**Background**
Firms that look after high-rise buildings send people up every stairwell to look for damage, blocked landings and dead lamps. They want a small inspection robot that rides the handrail and photographs flights and landings, and that one person can carry between buildings. The maker is a small machine shop that will build 100 a year.

**Goals**
- Photograph the stairs in both directions of travel, lit or dark.
- Climb and descend 35 degree flights at 170 mm/s.
- Run 3 hours on a charge.
- Stay put on a flight when stopped or without power.
- Stop for a hand on the rail ahead, and at the rail's ends.
- Go on and off the rail by hand, with 100 N or less and no tool but a key. Passers-by must not be able to take it off.
- Works cost of 2,500 euros or less.

**Constraints**
- Handrail: 42.4 mm tube, carried from below on 12 mm stems. Some sites have rails of 32 to 51 mm.
- A second rail of 33.7 mm runs 340 mm below the first, on the same stems.
- Bends down to 100 mm radius at the rail's centre, level, rising or hollow. Level bends all turn toward the open well.
- Mass of 4 kg or less.
- Nothing further than 85 mm to either side of the handrail's centre, so that people can pass.
- Nothing lower than 700 mm below the handrail, measured vertically on a flight, to clear the steps.
- A person may pull down on its lowest part with 150 N, or on its release with 150 N.
- Indoors, in air up to 40 C.
- Tooling of 6,000 euros or less in all. Fitters have hand tools only, so nothing may need setting to a measured force.

---

**What the flight asks**

At 3.5 kg and 35 degrees, gravity pulls back with 3.5 × 9.81 × sin 35 = 20 N. I allow 10 N for drag, so the drive must give 30 N. The other cases are 150 N pulled down at the bottom and 150 N on the release.

**Gripping and driving**

1. *Pinch the rail from the sides.* A driven wheel on top, loaded by weight alone, presses with 34 × cos 35 = 28 N. At a friction of 0.5 it holds 14 N, less than the 20 N needed. So an upright drive wheel bears on one side of the rail and sprung idlers on the other. Two acetal rollers on top carry the weight.

2. *One driven wheel.* Two springs of 222 N act 36 mm from the arm's pivot, and the idlers 82 mm from it: 444 × 36 / 82 = 195 N. That grips with 97 N at a friction of 0.5, three times the need. A second gearmotor would add cost for grip that driving doesn't need. The springs give about 150 N on a 32 mm rail and 232 N on a 51 mm one.

3. *Gearmotor.* The wheel's waist is 14 mm in radius. A 15 W motor gives 24 mN m at 6,000 rpm. Through 51:1 at 70% that is 0.86 N m and 118 rpm, so 61 N and 173 mm/s. The spring-applied brake holds 0.1 × 51 = 5.1 N m at the wheel, against 20 N × 14 mm = 0.28 N m.

4. *Keep the pinch off the gearhead.* The wheel overhangs two 698 bearings whose centres are 37 and 57 mm above the rail's axis. The lower one carries 232 × 57 / 20 = 660 N. The gearhead only turns the 8 mm shaft, through a flat and a set screw. The tread is polyurethane moulded on an aluminium hub.

**Bends, stems and other rails**

5. *Three-point grip.* A rigid pair of idlers would put all its load on one of them at the entry to a bend. The two idlers therefore sit 48 mm apart on a bogie that swivels 30 degrees each way. Their lower flanges hook under the rail and hold the head down over a crest.

6. *Top rollers close together.* At 28 mm apart they lift the head 1.5 mm in a hollow bend of R100. The wheel's groove is R26 against the rail's 21.2 mm, which leaves room for that. Slotted posts set their height for each rail size.

7. *Open underside.* Below the rail, the wheel's flange stops 14.2 mm from the centre and the idlers' hooks 14.7 mm. A 12 mm stem passes between them. The wheel's lower flange is 21 mm in radius and its upper one 24 mm, because a lower flange of 24 mm would touch the stem on a 32 mm rail.

**Hanging the battery**

8. *Battery below, on a hinge.* Cells in the head would put the heaviest load above the rail. Hung below, the 1.6 kg pod helps to keep the head upright. On a rigid hanger, its centre 354 mm below the hinge would pitch the head with 16 × 0.354 × sin 35 = 3.2 N m on a flight. A hinge with 45 degrees each way lets it hang plumb.

9. *Leg on the outside of bends.* A flat skid, 284 mm high and 240 mm along the rail, slides on the outer side of the lower rail. If it were 284 mm long too, its ends would stand 98 mm out from the rail's centre in a level bend of R100. On a bend it meets a convex rail and touches without jamming. Its flat runs from 222 to 434 mm below the hinge. The lower rail passes 292 mm below the hinge on the level. On a 35 degree flight it passes 356 mm below if the pitch is measured square to the rail.

10. *Metal through the leg.* The pull, with the pod's weight, is 166 N, 35 mm inward of the leg's plate: 5.8 N m. Counting only the 5 mm plate, 30 mm wide less two 3 mm holes, the section modulus is 24 × 25 / 6 = 100 mm³, so 58 MPa in 6061-T6. A rib on its back stiffens it higher up. The rod is 12 × 1.5 stainless tube, and the wires run inside it.

**Getting it on and off**

11. *A lever that opens the arm.* It swings 109 degrees and stays past centre. At 15 degrees of arm swing the gap between hooks and wheel is about 55 mm, so a 51 mm rail enters with 4 mm to spare. Folded, the lever is caught by the sprung bolt of a key lock.

12. *Springs without setting.* Each spring seat is a long sleeve nut. It starts on its stud while the spring is free, and is run down until a ball inside meets the stud. The length, and so the force, is then right.

13. *Hard pivot pins.* With 150 N at the paddle's end, 80 mm out, the nose meets its stop at 12 mm: 1,000 N there and 1,150 N on the pivot. That bends the 6 mm pin to 466 MPa, so the pins are 420 stainless, hardened and ground.

**Seeing, stopping and power**

14. Two fisheye cameras look along the rail, with a flashed lamp for each. A range sensor at each end looks down on the rail for hands and for its end. Clamped collars are the hard stops and the encoder's home.

15. The stop button and a switch that senses the folded lever lie in series in the gate circuit that turns on motor and brake power. Without power the brake holds.

16. Eight 18650 cells hold 8 × 3.6 × 3.3 = 95 Wh, or 3.8 hours at 25 W. Protection board, charger and fuse sit above the cells, on their holders. The supply leads climb the rod, pass the hinge's hollow journal, run beside the leg's rib and pass under a cleat, so that the swing twists them and doesn't pull their plug.

**Making 100 a year**

- Covers, battery case and small brackets: PA12, printed in powder. Moulds for the head's shells alone would exceed the tooling budget. Walls are 2.5 mm, and 2.2 mm round the outside of the leg.
- Saddle, leg spine, clamp arm, bogie, posts and spring bridge: milled aluminium.
- Hub, housing, shaft, spacers and rollers: turned.
- Two carriers for arm, boards and cameras: 3 mm aluminium sheet, laser-cut, one fold each.
- Skid: 4 mm HDPE, drawn over a simple raised tool.
- Tread: the one small mould.
- Bought: gearmotor, cameras, computer, sensors, lock, cells, charger, bearings and bushes.

**Assembly and service**

1. Fit top rollers, range sensors, drive, wheel and leg spine to the saddle.
2. Lay the front carrier flat; stack arm, lever and spring bridge; close with the rear carrier; start the spring seats.
3. Screw this unit to the saddle, run the seats down, and hang the bogie.
4. Fit stop switch, boards, blower, cameras and the hanger's eye.
5. Build the pod, thread its dead wires, pin the rod into the eye; fuse and lid come last.
6. Put on the rear shell and cap, plug in the cap's leads, and close with the front shell. The stop button's cap and the lever's paddle follow.

For service, four screws free the shells from each other and two more free them from the leg. Four open the battery.

**Check against the brief**

- Photographs both ways, lit or dark: to be tested. The lamps may only be flashed, at a quarter duty.
- 35 degrees at 170 mm/s: met on calculation, 61 N against 30 N and 173 mm/s. The drag is to be measured.
- 3 hours: met without the second brake, 3.8. To hold that off the rail, 95 / 3 − 25 = 6.7 W are left.
- Holds without power: met on a dry rail, where the wheel grips with 97 N against 20 N. On a 32 mm rail it needs a friction of 20 / 150 = 0.13.
- Stops for hands and rail ends: to be tested. Missed at the wheel's nip, which is open, and only the range sensors guard it. A fixed guard at each end of the wheel must keep fingers out. Its gap to the rail in bends is to be worked out for each rail size, and so is its place beside the leg, where the tread's wiper comes in with the rear shell.
- Release within 100 N: to be tested; I estimate 80 N without the second brake. The key lock bars passers-by.
- 2,500 euros and 6,000 euros of tooling: not costed, which must be done before release. One driven wheel, printed covers and two simple tools serve both.
- Stems: met on the 42.4 mm rail, with 8.2 mm to spare. A 32 mm rail sits 5.2 mm nearer the wheel. There the wheel's lower flange stops 16 + 14 − 21 = 9 mm from the centre, 3 mm clear of the stem. Between the idlers' hooks and that stem I expect only 1 to 2 mm, which is to be tested.
- Rails of 32 to 51 mm: met for grip, with at least 150 × 0.5 = 75 N against 30 N; the head leans by under 1 degree at either limit. The end stops fit the 42.4 mm rail only, so other sites get collars printed to their own bore.
- Second rail: met. It passes 281 to 356 mm below the hinge, depending on how the pitch is measured, and the skid's flat spans 222 to 434 mm.
- R100 bends: to be tested, but missed in a hollow bend on a 51 mm rail. In a rising bend I expect only 1 mm between bogie and a 51 mm rail. A hollow bend lifts the head 1.6 mm on that rail, but the wheel's groove takes only about 0.3 mm, so the rail would ride on the lower flange. That size needs a tread and idlers with a wider groove.
- Mass: to be weighed with the second brake and the wheel's guards, for which 0.5 kg is left. Without them I estimate 3.5 kg.
- Width: met on straight rail, 75 mm at the battery case. Not yet shown in a level bend of R100, where the skid's ends stand √(137² + 120²) − 100 = 82 mm out from the rail's centre. That counts on a head square to the rail, and about 2 degrees of yaw would use up the rest. So its yaw in the bend is to be measured, and the skid shortened if it yaws more.
- Depth: met, 583 mm at the skid's uphill corner on a flight.
- 150 N pull: missed for holding on a 35 degree flight. There it asks (150 + 34) × sin 35 = 106 N of the wheel, which grips with 97 N, so the robot would slip downhill. A second brake, which the downhill pull itself tightens on the rail, must hold (150 + 39) × sin 35 = 108 N alone on every rail size, counted at the full 4 kg. Springs that press two pads with 108 N, at a friction of 0.5, would bring the lever to about 80 × (195 + 108) / 195 = 124 N. The brake adds mass and cost, its place among rollers, wheel and sensors is still to be found, and the lever has to free it within 100 N. For strength, to be tested: the spine is safe, at 58 MPa against a yield of about 240 MPa, but the printed shell shares the load at the corner between leg and skirt.
- 150 N on the release: pins sized for it, at 466 MPa against a yield of over 1,000 MPa when hardened; paddle, lever and lock to be tested.
- 40 C: to be tested. That the motor's bridge stays under its 150 C limit isn't shown; its loss and the heat of the air in the shell are to be worked out.
- No fitter sets a force: met, as the ball stops set the springs to 59 mm. The pressed bearings, the welded rod and the cells' welded tabs need more than hand tools, so they must reach the fitters ready made.

Drive and brake share one wheel, and there is no tether. I expect a push of about 100 N on the head's top, toward the leg, to make it slip on a 35 degree flight. The second brake has to withstand that push too, and close by itself if the head outruns the motor. Only the grooves, the pinch and the close-set top rollers resist pitch and yaw.

The model that follows has neither the second brake nor the wheel's guards, and both hold up the release. Each is to be tried. The skid is to be tried in a bend of R100 too, and the wheel's lower flange and the idlers' hooks are to be run past stems on a 32 mm rail.

design.py (build123d, millimetres) builds the pieces and their assembly, and ends with product, the parts list, where each made piece names the folder of its shop programs. Its other words: bodies: what moves as one, the first standing still; joins: how the copies of a body hold; joints: a tree, each at 0 in the pose drawn; stops: copies that meet at the end of a range; couples: gears, screws, belts and cables; followers: pushed along until they touch; springs: their two ends; cables: drawn only; order: each copy with the way it comes from, and how far; show: about six seconds of the product at work; stands: false if it is held, hung or bolted down; mounted: what a wall, door or bench holds; yearly: how many are made in a year; spec: the ratings, loads, sizes and flows of such a product; drives: what moves each axis; tools: tool points with their payload; unit: two parts of one bought reducer or screw. Part 1 of 3:

FILE: design.py
"""Stairwell inspection robot: a head that grips the handrail, and a battery pod that hangs from its leg.

x runs across the rail toward the leg, y along the rail. Heights in the list of sizes count from the rail's centre.
"""
import functools
from math import asin, atan2, cos, degrees, hypot, radians, sin, sqrt, tan

from build123d import *


# Stairwell
RAIL_D, RAIL_WALL = 42.4, 2
LOWER_RAIL_D, RAIL_PITCH = 33.7, 340
RAIL_LENGTH, RAIL_END = 630, 110
END_STOP_L, END_STOP_WALL, END_STOP_LUG, END_STOP_SCREW, HORN_L, HORN_W = 20, 5, 20, 32, 30, 12  # at each end of the rail

# Head shell
HEAD_R, HEAD_END, HEAD_TOP, WALL = 38, 35, 187, 2.5  # the round ends stand HEAD_END each side of the rail
ARCH_Z, ARCH_X, SKIRT_Z, SKIRT_X = 60, 7, 38, 31
LEG_W, LEG_X, LEG_PROUD, FOOT_BLEND = 42, 60, 0.5, 4
LENS_X, LENS_Z, LENS_Y, LENS_BOSS_D = 44, 143, 46, 40
BEZEL_D, BEZEL_SUNK, LENS_D, LENS_PLAY = 30, 2, 17, 1
BUTTON_Z, BUTTON_D, BUTTON_TRAVEL = 97, 34, 1.5
GRILLE_X, GRILLE_Z, GRILLE_ROWS, GRILLE_ROW, GRILLE_SLOTS, GRILLE_PITCH = -22.5, 136, 7, 7.2, 6, 11
WINDOW_X, WINDOW_Z, WINDOW_W, WINDOW_H, WINDOW_T = -6, 67.6, 24, 14, 2
CAP_T, MESH_D, MESH_T, MESH_PITCH, MESH_HOLE = 3, 68, 1, 4, 1
SPEAKER_D, SPEAKER_H = 28, 6
PADDLE_Z, PADDLE_TOP, PADDLE_T, PADDLE_RIM, PADDLE_X = 40, 58.5, 6, 3, -47
PADDLE_SCREWS = (45.5, 54)  # heights
SHELF_X, SHELF_Z, SHELF_T = -56, 49.5, 1.5  # in the paddle
CARRIER_BOSSES = ((-55, 75), (-55, 166), (55, 170))  # x, z of the shell's bosses that clamp the chassis
SHELL_BOSSES = (*CARRIER_BOSSES, (57, 74))
SHELL_BOSS_D, SHELL_BOSS_FLOOR, PILOT_D, PILOT_SUNK = 9, 6.5, 6, 1.5
SLOTTED_PILOT, FREE_PILOT, CLOSE_PILOT = CARRIER_BOSSES  # one pilot locates the shells, the farthest clocks them, and the others float
SOCKET_BOSS_D, PILOT_SOCKET_D, PILOT_HOLE_D, PILOT_FLOAT = 10, 6.3, 6.2, 0.8  # in the front shell and the front carrier
SHELL_SCREW_HOLE = 3.6  # ISO 273 coarse
LEG_SCREW_Y, LEG_SCREW_Z = 10.5, -28
PLAY, GLUE = 0.25, 0.2  # on each side, where a printed piece takes another, or is glued round it

# Drive
GROOVE_R, WAIST_R, WHEEL_R, WHEEL_FOOT_R, WHEEL_H, TREAD_T = 26, 14, 24, 21, 48, 3  # the lower flange is smaller, and passes the stems of a rail of 32
WHEEL_X = RAIL_D / 2 + WAIST_R
COLLAR_R, COLLAR_TOP, HUB_FLANGE, HUB_FLOOR = 10.5, 28, 21, -10
SHAFT_D, SHAFT_END, SHAFT_TOP, SHAFT_HEAD_D, SET_SCREW_D, SET_SCREW_Z = 8, -9.5, 75, 13, 4, 69
KEY_W, KEY_L, KEY_Z, KEY_SUNK, KEYWAY_R = 2, 18, 16, 1.2, 5  # DIN 6885
BIG_BEARING, SMALL_BEARING = (8, 19, 6), (5, 11, 5)  # 698 and 685: bore, outside, width
HOUSING_Z, HOUSING_H, HOUSING_D, SEAT_DEPTH = 34, 44, 32, 26
FLANGE_D, FLANGE_T, FLANGE_PCD, RETAINER_T = 48, 4, 40, 1.5
GEAR_D, GEAR_L, GEAR_PILOT, GEAR_PCD, GEAR_SHAFT_D, GEAR_RATIO = 32, 33, 14, 26, 6, 51  # 32 mm planetary gearhead
MOTOR_D, MOTOR_L, BRAKE_L, ENCODER_L = 28, 38, 15, 10
SCRUB_Y, SCRUB_H, SCRUB_SQUEEZE = 4, 28, 0.8  # the felt that wipes the tread
GEAR_Z = HOUSING_Z + HOUSING_H
BEARING_ZS = (HOUSING_Z, HOUSING_Z + SEAT_DEPTH - BIG_BEARING[2])
BEARING_GAP = SEAT_DEPTH - 2 * BIG_BEARING[2]

# Saddle and top rollers
DECK_Z, DECK_T, DECK_Y, DECK_LEFT = 60, 8, 35, -58
RIB_X, RIB_Y, RIB_Z = 53, 15, 39
SPINE_X, SPINE_T, SPINE_SCREW_Y, SPINE_SCREW_ZS = LEG_X + WALL, 5, 9.8, (44, 55)
KEEL_W, KEEL_H, KEEL_Z = 9.5, 3, -25  # the rib along the leg's spine
ROLLER_D, ROLLER_W, ROLLER_Y = 26, 14, 14  # so close that a hollow bend of R100 lifts the head 1.5, of the 3.3 that the wheel's groove takes
ROLLER_Z = (RAIL_D + ROLLER_D) / 2
POST_X, POST_T, POST_W, POST_Z, POST_SLOT, POST_SCREW = 14, 10, 15, 24.5, (29, 38.5), 3.75  # the slot suits rails of 32 to 51
NUT_SLOT_W, NUT_SLOT_DEPTH = 8.2, 4  # keeps the roller's nut from turning
SENSOR_Y, SENSOR_Z, SENSOR_TILT, SENSOR_SIZE, SENSOR_HOLES = 34, 45.5, 25, (20, 12), 15  # the range sensors look down on the rail
MOUNT_SCREW_X, MOUNT_SCREW_Y, MOUNT_EAR, MOUNT_T = 13.5, 30, 7, 3
NOTCH_X, NOTCH_Y, NOTCH_D = 20, 33, 6  # the sensors' leads pass the deck's edge here

# Clamp
IDLER_R, IDLER_FLANGE_R, IDLER_TOP, IDLER_Y = 9, 12.5, 14, 24
IDLER_HOOK_R, IDLER_FOOT = 15.5, -19  # the lower flange reaches under the rail, and draws the head over a crest
CLAMP_X = -(RAIL_D / 2 + IDLER_R)
BOGIE_Z, BOGIE_H, BOGIE_W, BOGIE_L, BOGIE_SWING = 18, 16, 18, 76, 30
BOGIE_END_W, BOGIE_TAPER = 8, 18  # its ends narrow, so that the rail passes them in a rising bend of R100
CHEEK_T, CHEEK_SCREW_Z, WIPER_SCREW, WIPER_T, WIPER_BOSS = 4, 27, (-10, 4), 3, 3
ARM_Z, ARM_T, ARM_W, ARM_FOOT, ARM_TAIL, SPRING_ARM = 82, 12, 16, 35.2, 61, 36
TOE_R, TOE_RELIEF = 6, 12  # the round end of the arm that the springs lift, and the angle behind it
ARM_SHUT, ARM_OPEN = -10, 15  # degrees: on no rail (a rail of 32 takes -7.3), and lifted by the lever
MAGNET_AT, MAGNET_D, MAGNET_L = (-66.8, 65), 6, 5  # in the lever, its axis parallel to the reed
ARM_MAGNET, GRIP_AT, GRIP_HOLES = (2, 33), (-37, 115), 17  # from the arm's pivot, and the Hall sensor beyond the shut end of its way: the field only falls as the arm opens
SWIVEL_D, SWIVEL_L, SWIVEL_SUNK, SWIVEL_THREAD = 8, 30, 11.8, 24.5  # the sunk shoulder takes the idlers' moment
SPRING_X, SPRING_Y = CLAMP_X + SPRING_ARM, 9.2
SPRING_D, SPRING_WIRE, SPRING_COILS, SPRING_FREE, SPRING_FITTED = 15, 2.4, 15, 79, 59  # 222 N each: 195 N at the wheel, 150 N on a rail of 32
BRIDGE_Z, BRIDGE_H, BRIDGE_W, BRIDGE_SCREW, BRIDGE_HOLE, SPIGOT_D, SPIGOT_H = 99, 9, 22, 7.5, 5.4, 9.6, 2.5
BRIDGE_DOWEL_SUNK = 4.5
SEAT_T, SEAT_L, SEAT_THREAD, SEAT_BORE, SEAT_SCREW_L, BALL_D = 3, 44, 10, 5.1, 8, 5
YOKE_W, YOKE_L, YOKE_T, YOKE_Z, STUD_THREAD = 10, 30, 6, ARM_Z - TOE_R, 36
LEVER_X, LEVER_Z, LEVER_T, LEVER_SWING, LEVER_SLOT_TOP, BUFFER_T = -55, 118, 6, 109, 144, 3
NOSE_L, NOSE_R, STOP_R = 19.5, 6, 15  # greased; 80 N at the paddle lifts the clamp
LOCK_AT, LOCK_D, LOCK_FLATS, LOCK_HEAD_D, LOCK_HEAD_L = (-50, 89), 12, 10.6, 14, 8.5  # in the rear carrier
BOLT_D, BOLT_HOLE, BOLT_THROW, BOLT_GAP = 6, 6.4, 6.5, 1  # its bolt, which clears the lever by the gap when drawn
PIN_D, CLIP_T, CLIP_GROOVE, CLIP_SUNK, PIN_END = 6, 0.7, 0.8, 1, 1.5
PIN_BORE = PIN_D + 0.03
STOP_ANGLE = radians(LEVER_SWING) + asin((NOSE_R + PIN_D / 2) / STOP_R)
PIVOTS = ((CLAMP_X, ARM_Z), (LEVER_X, LEVER_Z), (LEVER_X + STOP_R * sin(STOP_ANGLE), LEVER_Z + STOP_R * cos(STOP_ANGLE)))
SPRING_Z, YOKE_DROP = BRIDGE_Z + BRIDGE_H, DECK_Z + YOKE_T - YOKE_Z
STUD_L = SPRING_Z + SPRING_FITTED + SEAT_T - SEAT_SCREW_L - BALL_D - YOKE_Z + YOKE_T

# Carriers and what they carry
CARRIER_Y, CARRIER_T, CARRIER_BEND, CARRIER_FOOT, CARRIER_TOP, CARRIER_END = 17.2, 3, 3, 16, 175, 63
FOOT_FROM, FOOT_TO, FOOT_SCREW_XS, FOOT_SCREW_Y = -42, 14, (-35, 0), 28.3
DOWEL_D, DOWEL_BORE, DOWEL_L, DOWEL_XS = 3, 3.1, 8, (-27, -8)
PRESS = 0.02  # a pin's hole is reamed so much under its size
CARRIER_OUT = CARRIER_Y + CARRIER_T
INSERT_Y = CARRIER_OUT + PILOT_SUNK + GLUE
STANDOFF_L, LAMP_STANDOFF_L, BOARD_T, BOARD_CORNER = 6, 12, 1.6, 2
BOARD_Y, LAMP_Y = CARRIER_Y + STANDOFF_L, CARRIER_Y + LAMP_STANDOFF_L
CONTROLLER_AT, CONTROLLER_SIZE, CONTROLLER_HOLES = (-7.5, 132), (67, 72), (59, 64)
CONTROLLER_PEGS = ((-19.35, -30.8), (-14.65, -30.8))  # for the Micro-Fit 3.0 socket
COMPUTER_AT, COMPUTER_SIZE, COMPUTER_HOLES = (-8.5, 154), (65, 30), (58, 23)
LAMP_AT, LAMP_SIZE, LAMP_HOLES = (WINDOW_X, 72.5), (34, 14), ((-13, 3), (13, 3))
LED_ROW, LED_PITCH = -4.2, 4.6
SINK_SIZE, LAMP_SINK_SIZE = (22, 18, 7), (19, 14, 7)  # on the computer, and behind each lamp board
CAMERA_W, CAMERA_HOLES, CAMERA_LIFT, LENS_MOUNT = 32, 28, 2, 13
BLOWER_AT, BLOWER_W, BLOWER_H, BLOWER_HOLES = (-20, 116), 40, 10, 35
REED_X, REED_HOLES = -53.5, 14
BRACKET_X, BRACKET_T, BRACKET_H, BRACKET_SCREWS, SWITCH_W, SWITCH_L = 57.5, 9, 28, 19, 12, 7.5
MOTOR_WAY, CROSS_WAY, WAY_L, WAY_W = (46.5, 118), (-51, 145), 26, 10  # cable ways in the carriers
CLEAT_AT, CLEAT_SIZE, CLEAT_HOLES, CLEAT_WAY = (38, 92), (8, 20, 3), 12, (5.4, 1.5)

# Hanger
HINGE_Z, HINGE_SWING, EYE_D, EYE_W, ROD_X = -48, 45, 30, 18, 30
FOOT_X = ROD_X + EYE_W / 2 + 1
JOURNAL_D, JOURNAL_BORE, JOURNAL_L, FOOT_L = 10, 6, 23, 17
STOP_PIN_D, STOP_PIN_L, STOP_PIN_AT = 4, 22, (7, 9)  # two pins, aside from and under the hinge, hold the rod by its notches and end the swing
ROD_D, ROD_WALL, ROD_TOP, ROD_END = 12, 1.5, -52, -318
SLEEVE_D, SLEEVE_CORE_D, SLEEVE_STRANDS, SLEEVE_LAY, SLEEVE_END = 15.5, 14.1, 6, 40, -233
NECK_D, NECK_BASE_D = 16.5, 24

# Pod: its own heights count from the back of the skid, and its lengths from the middle of the case
SKID_X, SKID_L, SKID_W, SKID_CORNER, SKID_RISE = 17.4, 240, 284, 62, 26  # SKID_L lies along the rail, and keeps the ends within 85 in a level bend of R100
SKID_SHEET, SKID_T = 4, 3.6  # before and after forming
SKID_DEPTH, SKID_RUN = 20, 36  # its rim curls away from the rail
SKID_BEND = (SKID_RUN**2 + SKID_DEPTH**2) / (2 * SKID_DEPTH)
NOTCH_W, NOTCH_L = NECK_D + 1.5, 34  # lets the rod's neck through the rim
POD_X, POD_Z = SKID_X + SKID_T, -402
RAIL_Z = SKID_W / 2 - SKID_RISE - POD_Z  # the skid's lower edge is at z = 0
CASE_W, CASE_H, CASE_T, CASE_CORNER, CASE_TAPER, CASE_EDGE, CASE_BLEND = 116, 220, 54, 20, 5, 5, 7
CASE_SPLIT = ROD_X - POD_X
BLEND_END, BLEND_CUT = -77.5, 23  # the blend's edge turns in here, by this angle, where the skid's curl would thin it under FEATHER
LID_SCREWS, LID_WELL = [(x, y) for x in (-49.5, 49.5) for y in (63, -81)], 19
PLATE_W, PLATE_H, PLATE_T, TONGUE_W, TONGUE_L = 86, 190, 4, 40, 9
SKID_SCREWS = [(x, y) for x in (-36, 36) for y in (84, -70)]
PLATE_TOP = CASE_SPLIT + PLATE_T / 2
CELL_D, CELL_L, CELL_PITCH, CELLS, PACK_Y, PACK_H = 18.4, 65, 20, 8, -8, 23  # 18650
HOLDER_T, HOLDER_FEET, HOLDER_SCREW_X, STRIP_W, STRIP_T = 9, 80, 36.7, 8, 0.3
BMS_SIZE, BMS_HOLES, FUSE_AT = (64, 48), (56, 40), (14, 0)
CHARGER_Y, CHARGER_SIZE, CHARGER_HOLES = -50, (64, 28), (56, 20)  # from the middle of the pack
PANEL_Z, POWER_SWITCH_X, JACK_X = 39, -8, 15  # in the lid's lower end

SIDE_THREAD, BRIDGE_THREAD, PADDLE_THREAD = 7.5, 8.5, 6  # depths of M3 in posts and bogie, bridge and lever
CLEAR = {2: 2.4, 2.5: 2.9, 3: 3.4, 4: 4.5, 5: 5.5}  # clearance holes
SUNK = {3: 6.72, 4: 8.96}  # countersinks for ISO 10642
FEATHER = 0.8  # the edge in which a printed blend ends
ON_BASE = (Align.CENTER, Align.CENTER, Align.MIN)


# ---------------------------------------------------------------- sketches and patterns

def outline(*corners):
    """A polygon of corners (x, y) or (x, y, radius)."""
    with BuildSketch() as sketch:
        Polygon(*[c[:2] for c in corners], align=None)
        for x, y, radius in (c for c in corners if len(c) > 2):
            fillet(sketch.vertices().sort_by_distance((x, y, 0))[0], radius)
    return sketch.sketch


def section(profile):
    """Half the section of a round piece: points (r, z); a point (r, z, radius) is reached on an arc, hollow if negative."""
    with BuildSketch(Plane.XZ) as sketch:
        with BuildLine():
            for a, b in zip(profile, profile[1:] + profile[:1]):
                RadiusArc(a[:2], b[:2], -b[2]) if len(b) > 2 else Line(a[:2], b[:2])
        make_face()
    return sketch.sketch


def turned(profile):
    with BuildPart() as part:
        revolve(section(profile), axis=Axis.Z)
    return part.part


def grid(pitch, centre=(0, 0)):
    return [(centre[0] + i * pitch[0] / 2, centre[1] + j * pitch[1] / 2) for i in (-1, 1) for j in (-1, 1)]


def bolt_circle(pcd, centre=(0, 0)):
    return grid((pcd / sqrt(2), pcd / sqrt(2)), centre)


def plan(inset=0.0):
    """The head's oval, drawn in by inset."""
    with BuildSketch() as sketch:
        SlotCenterToCenter(2 * HEAD_END, 2 * (HEAD_R - inset))
    return sketch.sketch


def groove_r(waist, z, radius=GROOVE_R):
    return waist + radius - sqrt(radius**2 - z**2)


# ---------------------------------------------------------------- covers

def leg_body(radius, width, x, top):
    """A strip of the head's round end, from the hinge up to top."""
    with BuildPart() as part:
        with Locations((HEAD_END, 0, HINGE_Z - width)):
            Cylinder(radius, HEAD_TOP - HINGE_Z, align=ON_BASE)
        with BuildSketch(Plane.YZ.offset(x)):
            with Locations((0, (top + HINGE_Z) / 2)):
                SlotCenterToCenter(top - HINGE_Z, width, rotation=90)
        extrude(amount=HEAD_R, mode=Mode.INTERSECT)
    return part.part


def grille_rows():
    return [(GRILLE_Z - row * GRILLE_ROW, GRILLE_SLOTS - row % 2) for row in range(GRILLE_ROWS)]


@functools.cache
def front_skin():
    """The half shell toward -y, without its screw bosses."""
    collar = EYE_D / 2 + PLAY + FEATHER  # blends the leg into the hanger's foot
    with BuildPart() as part:
        extrude(Pos(Z=SKIRT_Z) * plan(), HEAD_TOP - SKIRT_Z)
        fillet(part.edges().group_by(Axis.Z)[-1], 1.5)
        # lens boss, blended into the oval
        with BuildSketch(Plane.XZ):
            with Locations((LENS_X, LENS_Z)):
                Circle(LENS_BOSS_D / 2)
        extrude(amount=LENS_Y)
        on_boss = [e for e in part.edges() if all(abs(hypot((e @ t).X - LENS_X, (e @ t).Z - LENS_Z) - LENS_BOSS_D / 2) < 0.01 for t in (0, 0.3, 0.7))]
        fillet([e for e in on_boss if e.geom_type != GeomType.LINE and e.center().Y > 1 - LENS_Y], 5)
        fillet(part.edges().group_by(Axis.Y)[0], 2.5)
        # arch over the rail, and the leg
        with BuildSketch(Plane.XZ):
            Polygon((-80, SKIRT_Z), (SKIRT_X, SKIRT_Z), (ARCH_X, ARCH_Z), (-80, ARCH_Z), align=None)
        extrude(amount=LENS_Y, both=True, mode=Mode.SUBTRACT)
        add(leg_body(HEAD_R + LEG_PROUD, LEG_W, LEG_X, BUTTON_Z))
        with Locations(Plane((LEG_X, 0, HINGE_Z), z_dir=(-1, 0, 0))):
            add(turned([(0, 0), (collar + FOOT_BLEND, 0), (collar, FOOT_BLEND, -FOOT_BLEND), (0, FOOT_BLEND)]))
        split(bisect_by=Plane.XZ)
        # the room inside, and the groove for the cap
        extrude(Pos(Z=SKIRT_Z) * plan(WALL), HEAD_TOP, mode=Mode.SUBTRACT)
        add(leg_body(HEAD_R - 1.7, EYE_D + 0.6, SPINE_X, DECK_Z), mode=Mode.SUBTRACT)
        extrude(Pos(Z=HEAD_TOP - CAP_T - 2.2) * plan(1.4), 2.4, mode=Mode.SUBTRACT)
        with Locations(Plane.XZ * Pos(LENS_X, LENS_Z)):
            Cylinder(LENS_BOSS_D / 2 - 3.5, LENS_Y - 4, align=ON_BASE, mode=Mode.SUBTRACT)
            with Locations((0, 0, LENS_Y)):
                CounterBoreHole(LENS_D / 2 + 2 * LENS_PLAY, BEZEL_D / 2 + PLAY, BEZEL_SUNK, 5)
        # grille: shallow flutes with staggered slots
        with BuildPart(mode=Mode.SUBTRACT):
            with BuildSketch(Plane.XZ):
                with Locations([(GRILLE_X, z) for z, _ in grille_rows()]):
                    RectangleRounded(GRILLE_SLOTS * GRILLE_PITCH + 1.6, 4.8, 1.5)
            extrude(amount=LENS_Y)
            extrude(plan(0.7), HEAD_TOP, mode=Mode.SUBTRACT)
        with BuildSketch(Plane.XZ):
            for z, count in grille_rows():
                with Locations((GRILLE_X, z)), GridLocations(GRILLE_PITCH, 0, count, 1):
                    RectangleRounded(GRILLE_PITCH - 1.6, 3.4, 1)
        extrude(amount=LENS_Y, mode=Mode.SUBTRACT)
        # lamp window: a frame behind the wall and a rebate in it
        with Locations(Plane.XZ * Pos(WINDOW_X, WINDOW_Z + 1, HEAD_R - WALL - 1.2)):
            Box(WINDOW_W + 5, WINDOW_H + 2, 1.5, align=ON_BASE)
        with Locations(Plane.XZ * Pos(WINDOW_X, WINDOW_Z, HEAD_R)):
            Box(WINDOW_W - 4, WINDOW_H - 4, 10, mode=Mode.SUBTRACT)
            with Locations((0, -1)):
                Box(WINDOW_W + 2 * PLAY, WINDOW_H + 2 + 2 * PLAY, 2 * WINDOW_T, mode=Mode.SUBTRACT)
        # openings for the button, the hanger's foot and the release lever
        with Locations(Plane.YZ.offset(LEG_X) * Pos(0, BUTTON_Z)):
            Cylinder(BUTTON_D / 2 + 0.6, HEAD_R, align=ON_BASE, mode=Mode.SUBTRACT)
        with Locations(Plane.YZ.offset(LEG_X) * Pos(0, HINGE_Z)):
            Hole(EYE_D / 2 + PLAY, FOOT_BLEND)
            with Locations((-LEG_SCREW_Y, LEG_SCREW_Z - HINGE_Z)), Locations(Rot(X=180)):
                CounterSinkHole(CLEAR[3] / 2, SUNK[3] / 2, WALL, 90)
        with Locations((-HEAD_END - HEAD_R, 0, 0)):
            Box(4 * WALL, LEVER_T + 1, LEVER_SLOT_TOP, align=ON_BASE, mode=Mode.SUBTRACT)
    return part.part


def shell_bosses(side, places, face, d):
    """From the front (-1) or the rear (1) wall to y = face."""
    with BuildPart() as part:
        with BuildSketch(Plane.XZ.offset(-face)):
            with Locations(*places):
                Circle(d / 2)
        extrude(amount=2 * HEAD_R, dir=(0, side, 0))
        extrude(plan(1), HEAD_TOP, mode=Mode.INTERSECT)
    return part.part


def pilot_slot():
    """In x and z. It points at the close pilot, so that the distance between the two is free"""
    toward = Vector(CLOSE_PILOT) - Vector(SLOTTED_PILOT)
    with BuildSketch() as sketch:
        with Locations(SLOTTED_PILOT):
            SlotCenterToCenter(PILOT_FLOAT, PILOT_SOCKET_D, rotation=degrees(atan2(toward.Y, toward.X)))
    return sketch.sketch


def make_front_shell():
    with BuildPart() as part:
        add(front_skin())
        # the bosses bear on the front carrier and take the rear shell's pilots, with M3 heat-set inserts behind them
        add(shell_bosses(-1, CARRIER_BOSSES, -CARRIER_OUT, SOCKET_BOSS_D))
        add(shell_bosses(-1, SHELL_BOSSES[len(CARRIER_BOSSES):], -CARRIER_Y, SOCKET_BOSS_D))
        with BuildSketch(Plane.XZ.offset(CARRIER_Y)):
            add(pilot_slot())
            with Locations(CLOSE_PILOT):
                Circle(PILOT_SOCKET_D / 2)
            with Locations(FREE_PILOT, *SHELL_BOSSES[len(CARRIER_BOSSES):]):
                Circle((PILOT_SOCKET_D + PILOT_FLOAT) / 2)
        extrude(amount=INSERT_Y - CARRIER_Y, mode=Mode.SUBTRACT)
        with Locations(Plane.XZ.offset(CARRIER_Y)), Locations(*SHELL_BOSSES):
            Cylinder(2, INSERT_Y - CARRIER_Y + 5.6, align=ON_BASE, mode=Mode.SUBTRACT)
        # lips that reach behind the rear shell's wall
        with BuildPart():
            with Locations((0, 0, LEVER_SLOT_TOP + 4)):
                Box(200, 6, 30, align=ON_BASE)
            extrude(plan(WALL - 0.5), HEAD_TOP, mode=Mode.INTERSECT)
            with BuildPart(mode=Mode.SUBTRACT):
                Box(200, 6, HEAD_TOP, align=(Align.CENTER, Align.MIN, Align.MIN))
                extrude(plan(WALL + 0.25), HEAD_TOP, mode=Mode.SUBTRACT)
            extrude(plan(WALL + 1.6), HEAD_TOP, mode=Mode.SUBTRACT)
    return part.part


def beside_tread(gap):
    """In x and z, between the leg and the wheel's groove."""
    with BuildSketch() as sketch:
        with Locations((LEG_X, 0)):
            Rectangle(LEG_X - WHEEL_X, SCRUB_H, align=(Align.MAX, Align.CENTER))
        with Locations((WHEEL_X + WAIST_R + GROOVE_R, 0)):
            Circle(GROOVE_R - gap, mode=Mode.INTERSECT)
    return sketch.sketch


def make_rear_shell():
    with BuildPart() as part:
        add(mirror(front_skin(), Plane.XZ, mode=Mode.PRIVATE))  # the same grille and window
        # the bosses reach through the rear carrier, and their pilots through the front one
        add(shell_bosses(1, SHELL_BOSSES, -CARRIER_Y, SHELL_BOSS_D))
        with Locations(Plane.XZ.offset(CARRIER_Y)), Locations(*SHELL_BOSSES):
            add(turned([(0, 0), (PILOT_D / 2, 0), (PILOT_D / 2, CARRIER_T + PILOT_SUNK - 0.4), (PILOT_D / 2 - 0.4, CARRIER_T + PILOT_SUNK), (0, CARRIER_T + PILOT_SUNK)]))
        with Locations([Plane((x, HEAD_R, z), z_dir=(0, 1, 0)) for x, z in SHELL_BOSSES]):
            CounterBoreHole(SHELL_SCREW_HOLE / 2, 3.1, HEAD_R + CARRIER_Y - SHELL_BOSS_FLOOR, 2 * HEAD_R)  # screw wells
        # a rim and an opening for the lock, in the grille's corner
        at_lock = Plane((LOCK_AT[0], 0, LOCK_AT[1]), z_dir=(0, 1, 0))
        with BuildPart():
            with Locations(at_lock):
                Cylinder(LOCK_HEAD_D / 2 + 2.5, 2 * HEAD_R, align=ON_BASE)
            extrude(plan(-LEG_PROUD), HEAD_TOP, mode=Mode.INTERSECT)
            extrude(plan(WALL + 0.5), HEAD_TOP, mode=Mode.SUBTRACT)
        with Locations(at_lock):
            Cylinder(LOCK_HEAD_D / 2 + 0.6, 2 * HEAD_R, align=ON_BASE, mode=Mode.SUBTRACT)
        extrude(Plane.XZ.offset(-SCRUB_Y) * beside_tread(1.5), 2, dir=(0, 1, 0))  # a fin for the tread's wiper
    return part.part


def make_tread_wiper():
    """Felt behind the wheel, which takes the grease and the wet of the rail off the tread"""
    with BuildPart() as part:
        extrude(beside_tread(-SCRUB_SQUEEZE), WIPER_T)
    return part.part


def make_top_cap():
    """z = 0 is its top."""
    with BuildPart() as part:
        extrude(plan(WALL + PLAY), -CAP_T)
        extrude(Pos(Z=-CAP_T) * plan(1.4 + PLAY), -1.8)
        extrude(Pos(Z=-CAP_T) * plan(5), -2, mode=Mode.SUBTRACT)
        with Locations((-HEAD_END, 0)):
            with Locations((0, 0, -CAP_T - 4)):
                Cylinder(SPEAKER_D / 2 + 1.8, 4, align=ON_BASE)
                Cylinder(SPEAKER_D / 2 + PLAY, 4, align=ON_BASE, mode=Mode.SUBTRACT)
            CounterBoreHole(SPEAKER_D / 2 - 2, MESH_D / 2 + PLAY, MESH_T)
            with PolarLocations(24, 8):
                Hole(6)  # the warm air's way out
    return part.part


def mesh_holes():
    rings = range(int(MESH_D / 2 / MESH_PITCH) + 1)
    return [(k * MESH_PITCH * cos(a), k * MESH_PITCH * sin(a)) for k in rings for a in (radians(60 * i / (k or 1)) for i in range(6 * k or 1))]


def make_speaker_mesh():
    with BuildPart() as part:
        with BuildSketch():
            Circle(MESH_D / 2)
            with Locations(mesh_holes()):
                Circle(MESH_HOLE / 2, mode=Mode.SUBTRACT)
        extrude(amount=MESH_T)
    return part.part


def make_button_cap():
    """Around the axis of the head's round end, at the button's height."""
    reach = BRACKET_X + BRACKET_T / 2 - HEAD_END + BUTTON_TRAVEL
    with BuildPart() as part:
        with BuildSketch(Plane.YZ):
            Circle(BUTTON_D / 2)
        extrude(amount=2 * HEAD_R)
        Cylinder(HEAD_R + LEG_PROUD, 2 * BUTTON_D, rotation=(0, 0, 180), mode=Mode.INTERSECT)
        fillet(part.faces().sort_by(Axis.X)[-1].edges(), 0.8)
        Cylinder(HEAD_R - WALL, 2 * BUTTON_D, rotation=(0, 0, 180), mode=Mode.SUBTRACT)
        # a ring lands on the switch's bracket when the cap is struck off centre
        with BuildSketch(Plane.YZ.offset(reach + 0.4)):
            Circle(BRACKET_H / 2 - 0.5)
            Circle(BRACKET_H / 2 - 2.5, mode=Mode.SUBTRACT)
        extrude(amount=HEAD_R - WALL - reach - 0.1)
        with Locations(Plane.YZ.offset(reach)):
            Cylinder(4, HEAD_R - 1 - reach, align=ON_BASE)
            Cylinder(2 + GLUE, 5, align=ON_BASE, mode=Mode.SUBTRACT)
    return part.part


def make_release_paddle():
    """The grip of the release lever, which closes the head's far end under the shell."""
    with BuildPart() as part:
        with BuildSketch(Plane.XY.offset(PADDLE_Z)):
            Circle(HEAD_R)
            with Locations((PADDLE_T - PADDLE_RIM, 0)):
                Circle(HEAD_R - PADDLE_RIM, mode=Mode.SUBTRACT)
        extrude(amount=PADDLE_TOP - PADDLE_Z)
        # a shelf keeps the fingertips under the deck when the lever folds
        with BuildSketch(Plane.XY.offset(SHELF_Z)):
            Circle(HEAD_R - 1)
            with Locations((SHELF_X + HEAD_END, 0)):
                Rectangle(2 * HEAD_R, 2 * HEAD_R, align=(Align.MIN, Align.CENTER), mode=Mode.SUBTRACT)
        extrude(amount=SHELF_T)
        side = outline((-50, PADDLE_Z - 1), (PADDLE_X + HEAD_END, PADDLE_Z - 1, 6), (PADDLE_X + HEAD_END, PADDLE_TOP + 3), (-50, PADDLE_TOP + 3))
        extrude(Plane.XZ * side, HEAD_R, both=True, mode=Mode.INTERSECT)
        with Locations((PADDLE_T - HEAD_R, 0, PADDLE_Z)):
            Box(HEAD_R, LEVER_T + 2 * PLAY, HEAD_R, align=(Align.MIN, Align.CENTER, Align.MIN), mode=Mode.SUBTRACT)
        with Locations([Plane((-HEAD_R, 0, z), z_dir=(-1, 0, 0)) for z in PADDLE_SCREWS]):
            CounterSinkHole(CLEAR[3] / 2, SUNK[3] / 2, 2 * PADDLE_T, 90)
    return part.part


BEZEL_BORE = LENS_D / 2 + LENS_PLAY  # the shell never bears on a lens
BEZEL = [(BEZEL_BORE, 0), (BEZEL_D / 2, 0), (BEZEL_D / 2, 2.2), (BEZEL_D / 2 - 0.8, 3), (BEZEL_BORE + 0.3, 3), (BEZEL_BORE, 2.7)]


def make_lens_bezel():
    return turned(BEZEL)


def make_lamp_window():
    """Frosted acrylic."""
    with BuildPart() as part:
        with BuildSketch():
            RectangleRounded(WINDOW_W, WINDOW_H, 0.8)
        extrude(amount=WINDOW_T)
    return part.part


# ---------------------------------------------------------------- chassis

def deck_outline():
    half = [(DECK_LEFT, 18, 6), (-42, DECK_Y, 10), (40, DECK_Y, 10), (SPINE_X, 17)]
    return outline(*half, *[(c[0], -c[1], *c[2:]) for c in half[::-1]])


def arm_window():
    """The clamp arm swings in it, and rests on its inner end when no rail is there."""
    shut = radians(-ARM_SHUT)
    end = CLAMP_X + ARM_W / 2 / cos(shut) + (ARM_Z - DECK_Z + DECK_T) * tan(shut)
    return outline(*[(x, y, 3) for x, y in ((-47.5, -9.5), (end, -9.5), (end, 9.5), (-47.5, 9.5))])


def deck_window():
    """Lightens the deck between the arm and the drive."""
    return outline(*[(x, y, 5) for x, y in ((-11, -14), (8, -14), (8, 14), (-11, 14))])


def rib_outline():
    return outline((RIB_X, -RIB_Y, 3), (SPINE_X, -RIB_Y), (SPINE_X, RIB_Y), (RIB_X, RIB_Y, 3))


FOOT_SCREWS = [(x, s * FOOT_SCREW_Y) for s in (-1, 1) for x in FOOT_SCREW_XS]
FOOT_DOWELS = [(x, s * FOOT_SCREW_Y) for s in (-1, 1) for x in DOWEL_XS]
POST_SCREWS = [(POST_X, s * ROLLER_Y + k * POST_SCREW) for s in (-1, 1) for k in (-1, 1)]
FLANGE_SCREWS = bolt_circle(FLANGE_PCD, (WHEEL_X, 0))
MOUNT_SCREWS = [(k * MOUNT_SCREW_X, s * MOUNT_SCREW_Y) for s in (-1, 1) for k in (-1, 1)]
REED_SCREWS = [(REED_X + 3, s * REED_HOLES / 2) for s in (-1, 1)]
SPINE_SCREWS = [(s * SPINE_SCREW_Y, z) for z in SPINE_SCREW_ZS for s in (-1, 1)]


def make_saddle():
    """z = 0 is the top of the deck."""
    with BuildPart() as part:
        extrude(deck_outline(), DECK_T, dir=(0, 0, -1))
        extrude(rib_outline(), DECK_Z - RIB_Z, dir=(0, 0, -1))
        extrude(arm_window(), DECK_T, dir=(0, 0, -1), mode=Mode.SUBTRACT)
        extrude(deck_window(), DECK_T, dir=(0, 0, -1), mode=Mode.SUBTRACT)
        with Locations((WHEEL_X, 0)):
            CounterSinkHole(HOUSING_D / 2, HOUSING_D / 2 + 0.3, DECK_T, 90)
        with BuildSketch():
            with GridLocations(0, 2 * NOTCH_Y + NOTCH_D, 1, 2), Locations((NOTCH_X, 0)):
                SlotCenterToCenter(NOTCH_D, NOTCH_D, rotation=90)
        extrude(amount=-DECK_T, mode=Mode.SUBTRACT)
        with Locations(FLANGE_SCREWS + REED_SCREWS + MOUNT_SCREWS):
            Hole(1.5, DECK_T)
        with Locations(FOOT_SCREWS):
            Hole(2, DECK_T)
        with Locations(FOOT_DOWELS):
            Hole((DOWEL_D - PRESS) / 2, DECK_T)
        with Locations(POST_SCREWS):
            CounterSinkHole(CLEAR[3] / 2, SUNK[3] / 2, DECK_T, 90)
        with Locations(Plane.YZ.offset(SPINE_X)), Locations([(y, z - DECK_Z) for y, z in SPINE_SCREWS]):
            Hole(2, SPINE_X - RIB_X + 0.5)
    return part.part


def make_roller_post():
    """Lies on its side: x runs up from the rail's centre, and the slot along x sets the roller's height."""
    top = DECK_Z - DECK_T
    with BuildPart() as part:
        extrude(post_outline(), POST_T, dir=(0, 0, 1))
        extrude(post_slot(), POST_T, mode=Mode.SUBTRACT)
        extrude(Pos(Z=POST_T) * nut_slot(), -NUT_SLOT_DEPTH, mode=Mode.SUBTRACT)
        with Locations([Plane((top, k * POST_SCREW, POST_T / 2), z_dir=(1, 0, 0)) for k in (-1, 1)]):
            Hole(1.5, SIDE_THREAD)
    return part.part


def post_outline():
    top = DECK_Z - DECK_T
    return outline((POST_Z, -POST_W / 2, 2), (top, -POST_W / 2), (top, POST_W / 2), (POST_Z, POST_W / 2, 2))


def post_slot():
    with BuildSketch() as sketch:
        with Locations((sum(POST_SLOT) / 2, 0)):
            SlotCenterToCenter(POST_SLOT[1] - POST_SLOT[0], CLEAR[5])
    return sketch.sketch


def nut_slot():
    """Open at the post's lower end."""
    with BuildSketch() as sketch:
        SlotCenterPoint(((POST_Z + POST_SLOT[1]) / 2, 0), (POST_SLOT[1] + 1.5, 0), NUT_SLOT_W)
    return sketch.sketch


SENSOR_PLANE = Plane((0, SENSOR_Y, SENSOR_Z), x_dir=(-1, 0, 0), z_dir=(0, cos(radians(SENSOR_TILT)), -sin(radians(SENSOR_TILT))))


def make_sensor_mount():
    """Under the deck, ahead of a top roller; it tilts a range sensor toward the rail."""
    top, back = DECK_Z - DECK_T, MOUNT_SCREW_Y - MOUNT_EAR / 2
    _, toe_y, toe_z = SENSOR_PLANE.from_local_coords((0, -SENSOR_SIZE[1] / 2))
    brow = SENSOR_Y + (top - SENSOR_Z) * tan(radians(SENSOR_TILT))
    with BuildPart() as part:
        extrude(Plane.YZ * outline((toe_y, toe_z), (brow, top), (back, top), (back, SENSOR_Z, 3), (toe_y - 2.5, toe_z)), SENSOR_SIZE[0] / 2, both=True)
        with BuildSketch(Plane.XY.offset(top)):
            with Locations((0, MOUNT_SCREW_Y)):
                SlotCenterToCenter(2 * MOUNT_SCREW_X, MOUNT_EAR)
                with GridLocations(2 * MOUNT_SCREW_X, 0, 2, 1):
                    Circle(CLEAR[3] / 2, mode=Mode.SUBTRACT)
        extrude(amount=-MOUNT_T)
        with Locations(SENSOR_PLANE), GridLocations(SENSOR_HOLES, 0, 2, 1):
            Hole(0.85, 6)
    return part.part


SPINE_H = SPINE_X + SPINE_T - FOOT_X
SPINE_POCKET_D, STOP_SLOT_W, STOP_SLOT_DEPTH = 22, STOP_PIN_D + 0.6, 4.5
LEG_THREADS = [(LEG_SCREW_Z - HINGE_Z, s * LEG_SCREW_Y) for s in (-1, 1)]


def spine_outline():
    with BuildSketch() as sketch:
        Circle(EYE_D / 2)
        Rectangle(DECK_Z - HINGE_Z, EYE_D, align=(Align.MIN, Align.CENTER))
    return sketch.sketch


def keel_outline():
    with BuildSketch() as sketch:
        with Locations((KEEL_Z - HINGE_Z, 0)):
            Circle(KEEL_W / 2)
            Rectangle(DECK_Z - KEEL_Z, KEEL_W, align=(Align.MIN, Align.CENTER))
    return sketch.sketch


def stop_slot():
    """The eye's two pins swing in it."""
    radius = hypot(*STOP_PIN_AT)
    half = HINGE_SWING + degrees(atan2(*STOP_PIN_AT) - (STOP_SLOT_W - STOP_PIN_D) / 2 / radius)
    with BuildSketch() as sketch:
        SlotArc(Edge.make_circle(radius, start_angle=180 - half, end_angle=180 + half), STOP_SLOT_W)
    return sketch.sketch


def make_leg_spine():
    """Around the hanger's axis: x runs up the leg, z from its outer face toward the rail. The wires run beside its rib."""
    with BuildPart() as part:
        extrude(spine_outline(), SPINE_T)
        extrude(keel_outline(), -KEEL_H)
        Cylinder(EYE_D / 2, SPINE_H, align=ON_BASE)
        with Locations(Rot(X=180)):
            CounterBoreHole(6, SPINE_POCKET_D / 2, SPINE_H - FOOT_L)
            with Locations([(z - HINGE_Z, y) for y, z in SPINE_SCREWS]):
                CounterSinkHole(CLEAR[4] / 2, SUNK[4] / 2, SPINE_T, 90)
        extrude(Pos(Z=SPINE_H) * stop_slot(), STOP_SLOT_DEPTH, dir=(0, 0, -1), mode=Mode.SUBTRACT)
        with Locations(LEG_THREADS):
            Hole(1.5, SPINE_T)
    return part.part


def make_cable_cleat():
    """Grips the battery's wires on the rear carrier, so that they twist in the journal and don't pull on their plug"""
    with BuildPart() as part:
        with BuildSketch():
            RectangleRounded(*CLEAT_SIZE[:2], 2)
        extrude(amount=CLEAT_SIZE[2])
        Box(CLEAT_SIZE[0], *CLEAT_WAY, align=ON_BASE, mode=Mode.SUBTRACT)
        with GridLocations(0, CLEAT_HOLES, 1, 2):
            Hole(CLEAR[3] / 2, CLEAT_SIZE[2])
    return part.part


def carrier_outline():
    """The upright wall of a carrier, in x and z. An ear above the camera takes a boss of the shell."""
    knee, shoulder = DECK_Z + CARRIER_T + CARRIER_BEND, LENS_Z + CAMERA_W / 2 + 4
    ear_x, ear_z = CARRIER_BOSSES[2]
    ear = CARRIER_END - ear_x
    return outline((FOOT_FROM, knee), (FOOT_TO, knee), (FOOT_TO, 70), (25, 81, 4), (CARRIER_END, 81, 2), (CARRIER_END, ear_z + ear, 6), (ear_x - ear, ear_z + ear, 6),
                   (ear_x - ear, shoulder, 3), (26, shoulder, 3), (26, CARRIER_TOP, 3), (-CARRIER_END, CARRIER_TOP, 5), (-CARRIER_END, knee + 1, 5), (FOOT_FROM, knee + 1))


LAMP_SCREWS = [(LAMP_AT[0] + x, LAMP_AT[1] + z) for x, z in LAMP_HOLES]
BOARD_SCREWS = {-1: grid(COMPUTER_HOLES, COMPUTER_AT), 1: grid(CONTROLLER_HOLES, CONTROLLER_AT)}
CAMERA_SCREWS = grid((CAMERA_HOLES, CAMERA_HOLES), (LENS_X, LENS_Z))
BLOWER_SCREWS = grid((BLOWER_HOLES, BLOWER_HOLES), BLOWER_AT)[::3]
BRIDGE_SCREWS = [(SPRING_X + k * BRIDGE_SCREW, BRIDGE_Z + BRIDGE_H / 2) for k in (-1, 1)]
BRIDGE_DOWEL = (SPRING_X, BRIDGE_Z + BRIDGE_H / 2)
CLEAT_SCREWS = [(CLEAT_AT[0], CLEAT_AT[1] + k * CLEAT_HOLES / 2) for k in (-1, 1)]
GRIP_SCREWS = [(GRIP_AT[0] + k * GRIP_HOLES / 2, GRIP_AT[1]) for k in (-1, 1)]
SWITCH_SCREWS = [(BRACKET_X, BUTTON_Z + k * BRACKET_SCREWS / 2) for k in (-1, 1)]


def carrier_wall(side):
    """The wall as the laser cuts it. side is -1 for the front carrier and 1 for the rear one."""
    with BuildSketch() as sketch:
        add(carrier_outline())
        with Locations(SWITCH_SCREWS):
            Circle(CLEAR[3] / 2, mode=Mode.SUBTRACT)
        with Locations((-9, 153)):
            RectangleRounded(40, 12, 5, mode=Mode.SUBTRACT)
        with Locations(CROSS_WAY):
            SlotOverall(WAY_L, WAY_W, rotation=90, mode=Mode.SUBTRACT)
        if side > 0:
            with Locations(MOTOR_WAY):
                SlotOverall(WAY_L, WAY_W, mode=Mode.SUBTRACT)
            with Locations(*CARRIER_BOSSES):
                Circle(SHELL_BOSS_D / 2 + 0.4, mode=Mode.SUBTRACT)
            with BuildSketch(mode=Mode.SUBTRACT), Locations(LOCK_AT):
                Circle(LOCK_D / 2 + 0.1)
                Rectangle(LOCK_FLATS + 0.2, 2 * LOCK_D, mode=Mode.INTERSECT)
        else:
            with Locations((38, 98)):
                RectangleRounded(22, 18, 5, mode=Mode.SUBTRACT)
            add(pilot_slot(), mode=Mode.SUBTRACT)
    return sketch.sketch


def carrier_holes(side):
    """The holes that are drilled after bending: (places, diameter, kind)."""
    front = [(BLOWER_SCREWS, 2, "tap"), ([CLOSE_PILOT], PILOT_HOLE_D, "drill"), ([FREE_PILOT], PILOT_HOLE_D + PILOT_FLOAT, "drill")]
    own = front if side < 0 else [(CLEAT_SCREWS + GRIP_SCREWS, 3, "tap")]
    return [(PIVOTS, PIN_BORE, "ream"), ([BRIDGE_DOWEL], DOWEL_BORE, "drill"), (BOARD_SCREWS[side] + LAMP_SCREWS, 4.2, "drill"), (BRIDGE_SCREWS, CLEAR[3], "sink"),
            (CAMERA_SCREWS, 2, "tap"), *own]


def carrier(side):
    outer = CARRIER_T + CARRIER_BEND
    with BuildPart() as part:
        extrude(Plane.XZ.offset(-side * (CARRIER_Y + CARRIER_T / 2)) * carrier_wall(side), CARRIER_T / 2, both=True)
        with BuildSketch(Plane.YZ.offset(FOOT_FROM)):
            with Locations((side * (CARRIER_Y + outer), DECK_Z + outer)):
                Circle(outer)
                Circle(CARRIER_BEND, mode=Mode.SUBTRACT)
                Rectangle(outer, outer, align=(Align.MAX if side > 0 else Align.MIN, Align.MAX), mode=Mode.INTERSECT)
            with Locations((side * (CARRIER_Y + (outer + CARRIER_FOOT) / 2), DECK_Z + CARRIER_T / 2)):
                Rectangle(CARRIER_FOOT - outer, CARRIER_T)
        extrude(amount=FOOT_TO - FOOT_FROM)
        with Locations([(x, side * FOOT_SCREW_Y, DECK_Z) for x in FOOT_SCREW_XS]):
            Hole(CLEAR[4] / 2, CARRIER_T)
        with Locations([(x, side * FOOT_SCREW_Y, DECK_Z) for x in DOWEL_XS]):
            Hole(DOWEL_BORE / 2, CARRIER_T)
        for places, d, kind in carrier_holes(side):
            with Locations([Plane((x, side * CARRIER_OUT, z), z_dir=(0, side, 0)) for x, z in places]):
                CounterSinkHole(d / 2, SUNK[3] / 2, CARRIER_T, 90) if kind == "sink" else Hole(d / 2, CARRIER_T)
    return part.part


def make_front_carrier():
    return carrier(-1)


def make_rear_carrier():
    return carrier(1)


def make_switch_bracket():
    """Between the carriers; z points at the button, y up."""
    with BuildPart() as part:
        Box(2 * CARRIER_Y, BRACKET_H, BRACKET_T)
        chamfer(part.edges().filter_by(Axis.Y), 0.5)
        with Locations((0, 0, BRACKET_T / 2 - SWITCH_L)):
            Box(SWITCH_W + 2 * PLAY, SWITCH_W + 2 * PLAY, SWITCH_L, align=ON_BASE, mode=Mode.SUBTRACT)
            Box(7, BRACKET_H, SWITCH_L, align=(Align.CENTER, Align.MIN, Align.MIN), mode=Mode.SUBTRACT)
        with Locations([Plane((s * CARRIER_Y, k * BRACKET_SCREWS / 2, 0), z_dir=(s, 0, 0)) for s in (-1, 1) for k in (-1, 1)]):
            Hole(1.15, 8.5)
    return part.part


# ---------------------------------------------------------------- drive

HUB_R = groove_r(WAIST_R - TREAD_T, HUB_FLANGE - 1, GROOVE_R + TREAD_T)
HUB_OUTSIDE = [(COLLAR_R, -WHEEL_H / 2), (COLLAR_R, -HUB_FLANGE), (HUB_R, -HUB_FLANGE), (HUB_R, 1 - HUB_FLANGE), (HUB_R, HUB_FLANGE - 1, -GROOVE_R - TREAD_T),
               (HUB_R, HUB_FLANGE), (COLLAR_R, HUB_FLANGE), (COLLAR_R, COLLAR_TOP - 0.5), (COLLAR_R - 0.5, COLLAR_TOP)]
HUB_BORE, HUB_POCKET_D = SHAFT_D + 0.03, 12  # the pocket takes the end screw
LIP_Z, FOOT_LIP_Z = (sqrt(GROOVE_R**2 - (GROOVE_R + WAIST_R - r) ** 2) for r in (WHEEL_R, WHEEL_FOOT_R))

def make_wheel_hub():
    with BuildPart() as part:
        revolve(section(HUB_OUTSIDE + [(0, COLLAR_TOP), (0, -WHEEL_H / 2)]), axis=Axis.Z)
        with Locations((0, 0, COLLAR_TOP)):
            CounterSinkHole(HUB_BORE / 2, SHAFT_D / 2 + 0.4, None, 90)
        with Locations((0, 0, -WHEEL_H / 2)):
            Hole(HUB_POCKET_D / 2, HUB_FLOOR + WHEEL_H / 2)
        with Locations((0, 0, HUB_FLOOR)):
            Box(KEYWAY_R, KEY_W, WHEEL_H, align=(Align.MIN, Align.CENTER, Align.MIN), mode=Mode.SUBTRACT)
    return part.part


def make_wheel_tread():
    """Polyurethane, moulded on the hub. The groove suits rails of 32 to 51."""
    top = WHEEL_H / 2
    outside = [(COLLAR_R, -top), (WHEEL_FOOT_R - 2, -top), (WHEEL_FOOT_R, 2 - top, 2), (WHEEL_FOOT_R, -FOOT_LIP_Z), (WHEEL_R, LIP_Z, -GROOVE_R), (WHEEL_R, top - 2), (WHEEL_R - 2, top, 2),
               (COLLAR_R + 2.5, top), (COLLAR_R + 2, top - 1), (COLLAR_R, top - 1)]
    inside = [(COLLAR_R, HUB_FLANGE), (HUB_R, HUB_FLANGE), (HUB_R, HUB_FLANGE - 1), (HUB_R, 1 - HUB_FLANGE, GROOVE_R + TREAD_T), (HUB_R, -HUB_FLANGE), (COLLAR_R, -HUB_FLANGE)]
    return turned(outside + inside)


SHAFT_SHOULDER = HOUSING_Z + SEAT_DEPTH
SHAFT_THREAD, SHAFT_CENTRE_D, SOCKET_D = 11, 5.6, GEAR_SHAFT_D + 0.03
LAND_D, SHAFT_SOCKET = 10.4, 12  # the land bears on an inner ring only
SHAFT_OUTSIDE = [(SHAFT_D / 2 - 0.4, SHAFT_END), (SHAFT_D / 2, SHAFT_END + 0.4), (SHAFT_D / 2, SHAFT_SHOULDER), (LAND_D / 2, SHAFT_SHOULDER), (LAND_D / 2, SHAFT_SHOULDER + 1),
                 (SHAFT_HEAD_D / 2, SHAFT_SHOULDER + 1), (SHAFT_HEAD_D / 2, SHAFT_TOP - 0.5), (SHAFT_HEAD_D / 2 - 0.5, SHAFT_TOP)]


def keyway():
    with BuildSketch() as sketch:
        SlotOverall(KEY_L, KEY_W, rotation=90)
    return sketch.sketch


def make_wheel_shaft():
    """Its head is the coupling for the gearhead's flatted shaft."""
    with BuildPart() as part:
        revolve(section(SHAFT_OUTSIDE + [(0, SHAFT_TOP), (0, SHAFT_END)]), axis=Axis.Z)
        with Locations((0, 0, SHAFT_TOP)):
            CounterSinkHole(SOCKET_D / 2, GEAR_SHAFT_D / 2 + 0.4, SHAFT_SOCKET, 90)
        with Locations((0, 0, SHAFT_END)), Locations(Rot(X=180)):
            CounterSinkHole(2.5, SHAFT_CENTRE_D / 2, SHAFT_THREAD, 60)
        with Locations(Plane((0, -SHAFT_HEAD_D / 2, SET_SCREW_Z), z_dir=(0, -1, 0))):
            Hole(SET_SCREW_D / 2, SHAFT_HEAD_D / 2)
        extrude(Plane.YZ.offset(SHAFT_D / 2 - KEY_SUNK) * Pos(0, KEY_Z) * keyway(), KEY_W, mode=Mode.SUBTRACT)
    return part.part


HOUSING_R, FLANGE_Z = HOUSING_D / 2 - 0.02, DECK_Z - HOUSING_Z
HOUSING_OUTSIDE = [(HOUSING_R - 0.5, 0), (HOUSING_R, 0.5), (HOUSING_R, FLANGE_Z), (FLANGE_D / 2, FLANGE_Z), (FLANGE_D / 2, FLANGE_Z + FLANGE_T), (HOUSING_R, FLANGE_Z + FLANGE_T),
                   (HOUSING_R, HOUSING_H)]
HOUSING_INSIDE = [(GEAR_PILOT / 2, HOUSING_H), (GEAR_PILOT / 2, SEAT_DEPTH), (BIG_BEARING[1] / 2, SEAT_DEPTH), (BIG_BEARING[1] / 2, 0.4), (BIG_BEARING[1] / 2 + 0.4, 0)]
KEY_WAY_D = 5  # lets the coupling's set screw through


def make_drive_housing():
    """One bore takes both 698 bearings and the gearhead's pilot."""
    with BuildPart() as part:
        revolve(section(HOUSING_OUTSIDE + HOUSING_INSIDE), axis=Axis.Z)
        with Locations(bolt_circle(GEAR_PCD) + bolt_circle(FLANGE_PCD)):
            Hole(CLEAR[3] / 2, HOUSING_H)
        with Locations(Plane((0, -HOUSING_D / 2, SET_SCREW_Z - HOUSING_Z), z_dir=(0, -1, 0))):
            Hole(KEY_WAY_D / 2, HOUSING_D / 2)
    return part.part


def make_bearing_retainer():
    with BuildPart() as part:
        with BuildSketch():
            Circle(HOUSING_D / 2 - 0.2)
            Circle(BIG_BEARING[1] / 2 - 1.5, mode=Mode.SUBTRACT)
            with Locations(bolt_circle(GEAR_PCD)):
                Circle(1.6, mode=Mode.SUBTRACT)
        extrude(amount=RETAINER_T)
    return part.part


def ring(bore, outside, length):
    with BuildPart() as part:
        Cylinder(outside / 2, length, align=ON_BASE)
        Hole(bore / 2, length)
    return part.part


SPACERS = {  # bore, outside, length
    "outer": (16, BIG_BEARING[1] - 0.1, BEARING_GAP), "inner": (8.1, LAND_D, BEARING_GAP), "wheel": (8.1, LAND_D, HOUSING_Z - COLLAR_TOP),
    "idler": (5.1, 7, IDLER_TOP - IDLER_FOOT - 2 * SMALL_BEARING[2]), "axle": (5.1, 7, BOGIE_Z - IDLER_TOP), "shim": (5.1, 7, 1), "end": (5.3, HUB_POCKET_D - 0.4, 2)}


def make_outer_spacer():
    return ring(*SPACERS["outer"])


def make_inner_spacer():
    return ring(*SPACERS["inner"])


def make_wheel_spacer():
    return ring(*SPACERS["wheel"])


def make_wheel_washer():
    return ring(*SPACERS["end"])


def make_idler_spacer():
    return ring(*SPACERS["idler"])


def make_axle_spacer():
    return ring(*SPACERS["axle"])


def make_axle_shim():
    return ring(*SPACERS["shim"])


# ---------------------------------------------------------------- rollers and clamp

ROLLER_BORE = 8.5  # between the bearing seats
IDLER_LIP, IDLER_HOOK = (sqrt(GROOVE_R**2 - (GROOVE_R + IDLER_R - r) ** 2) for r in (IDLER_FLANGE_R, IDLER_HOOK_R))
IDLER_OUTSIDE = [(IDLER_HOOK_R, IDLER_FOOT), (IDLER_HOOK_R, -IDLER_HOOK), (IDLER_FLANGE_R, IDLER_LIP, -GROOVE_R), (IDLER_FLANGE_R, IDLER_TOP)]
ROLLER_OUTSIDE = [(ROLLER_D / 2 - 1, -ROLLER_W / 2), (ROLLER_D / 2, 1 - ROLLER_W / 2), (ROLLER_D / 2, ROLLER_W / 2 - 1), (ROLLER_D / 2 - 1, ROLLER_W / 2)]


def roller_seat(top):
    """For a 685 bearing, pressed into acetal; the two shoulders keep the roller between its bearings."""
    seat, deep = SMALL_BEARING[1] - 0.08, SMALL_BEARING[2]
    return [(seat / 2 + 0.3, top), (seat / 2, top - 0.3), (seat / 2, top - deep), (ROLLER_BORE / 2, top - deep)]


def roller(outside):
    return turned(outside + roller_seat(outside[-1][1]) + [(r, -z) for r, z in roller_seat(-outside[0][1])[::-1]])


def make_idler():
    return roller(IDLER_OUTSIDE)


def make_top_roller():
    return roller(ROLLER_OUTSIDE)


def bogie_outline():
    end, shoulder = BOGIE_L / 2, BOGIE_L / 2 - BOGIE_TAPER
    half = [(BOGIE_END_W / 2, -end, 2), (BOGIE_W / 2, -shoulder, 10), (BOGIE_W / 2, shoulder, 10), (BOGIE_END_W / 2, end, 2)]
    return outline(*half, *[(-x, -y, radius) for x, y, radius in half])


def make_bogie():
    with BuildPart() as part:
        extrude(bogie_outline(), BOGIE_H)
        Hole(SWIVEL_D / 2 + 1, BOGIE_H)
        with GridLocations(0, 2 * IDLER_Y, 1, 2):
            Hole(2.5, BOGIE_H)
        with Locations([Plane((0, s * BOGIE_L / 2, CHEEK_SCREW_Z - BOGIE_Z), z_dir=(0, s, 0)) for s in (-1, 1)]):
            Hole(1.5, SIDE_THREAD)
    return part.part


@functools.cache
def make_front_cheek():
    """Around the swivel's axis, at the rail's centre. A lip over the bogie keeps it square."""
    face = Plane.XZ.offset(BOGIE_L / 2)
    top = BOGIE_Z + BOGIE_H
    with BuildPart() as part:
        extrude(face * outline((-17, -10, 4), (-5, -10, 3), (-5, 12, 10), (8, 25.5, 4), (7, top + 6, 5), (-9, top + 3, 7), (-17, 14, 20)), CHEEK_T, dir=(0, -1, 0))
        with Locations(face * Pos(0, top + 0.1, -4)):
            Box(9, 2.4, 5, align=(Align.CENTER, Align.MIN, Align.MIN))
        with Locations(face * Pos(*WIPER_SCREW, -WIPER_BOSS)):
            Cylinder(3, WIPER_BOSS, align=ON_BASE)
        with Locations(face.offset(CHEEK_T)):
            with Locations((0, CHEEK_SCREW_Z)):
                CounterSinkHole(CLEAR[3] / 2, SUNK[3] / 2, CHEEK_T, 90)
            with Locations(WIPER_SCREW):
                Hole(0.85, CHEEK_T + WIPER_BOSS)
    return part.part


def make_rear_cheek():
    with BuildPart() as part:
        add(mirror(make_front_cheek(), Plane.XZ, mode=Mode.PRIVATE))
    return part.part
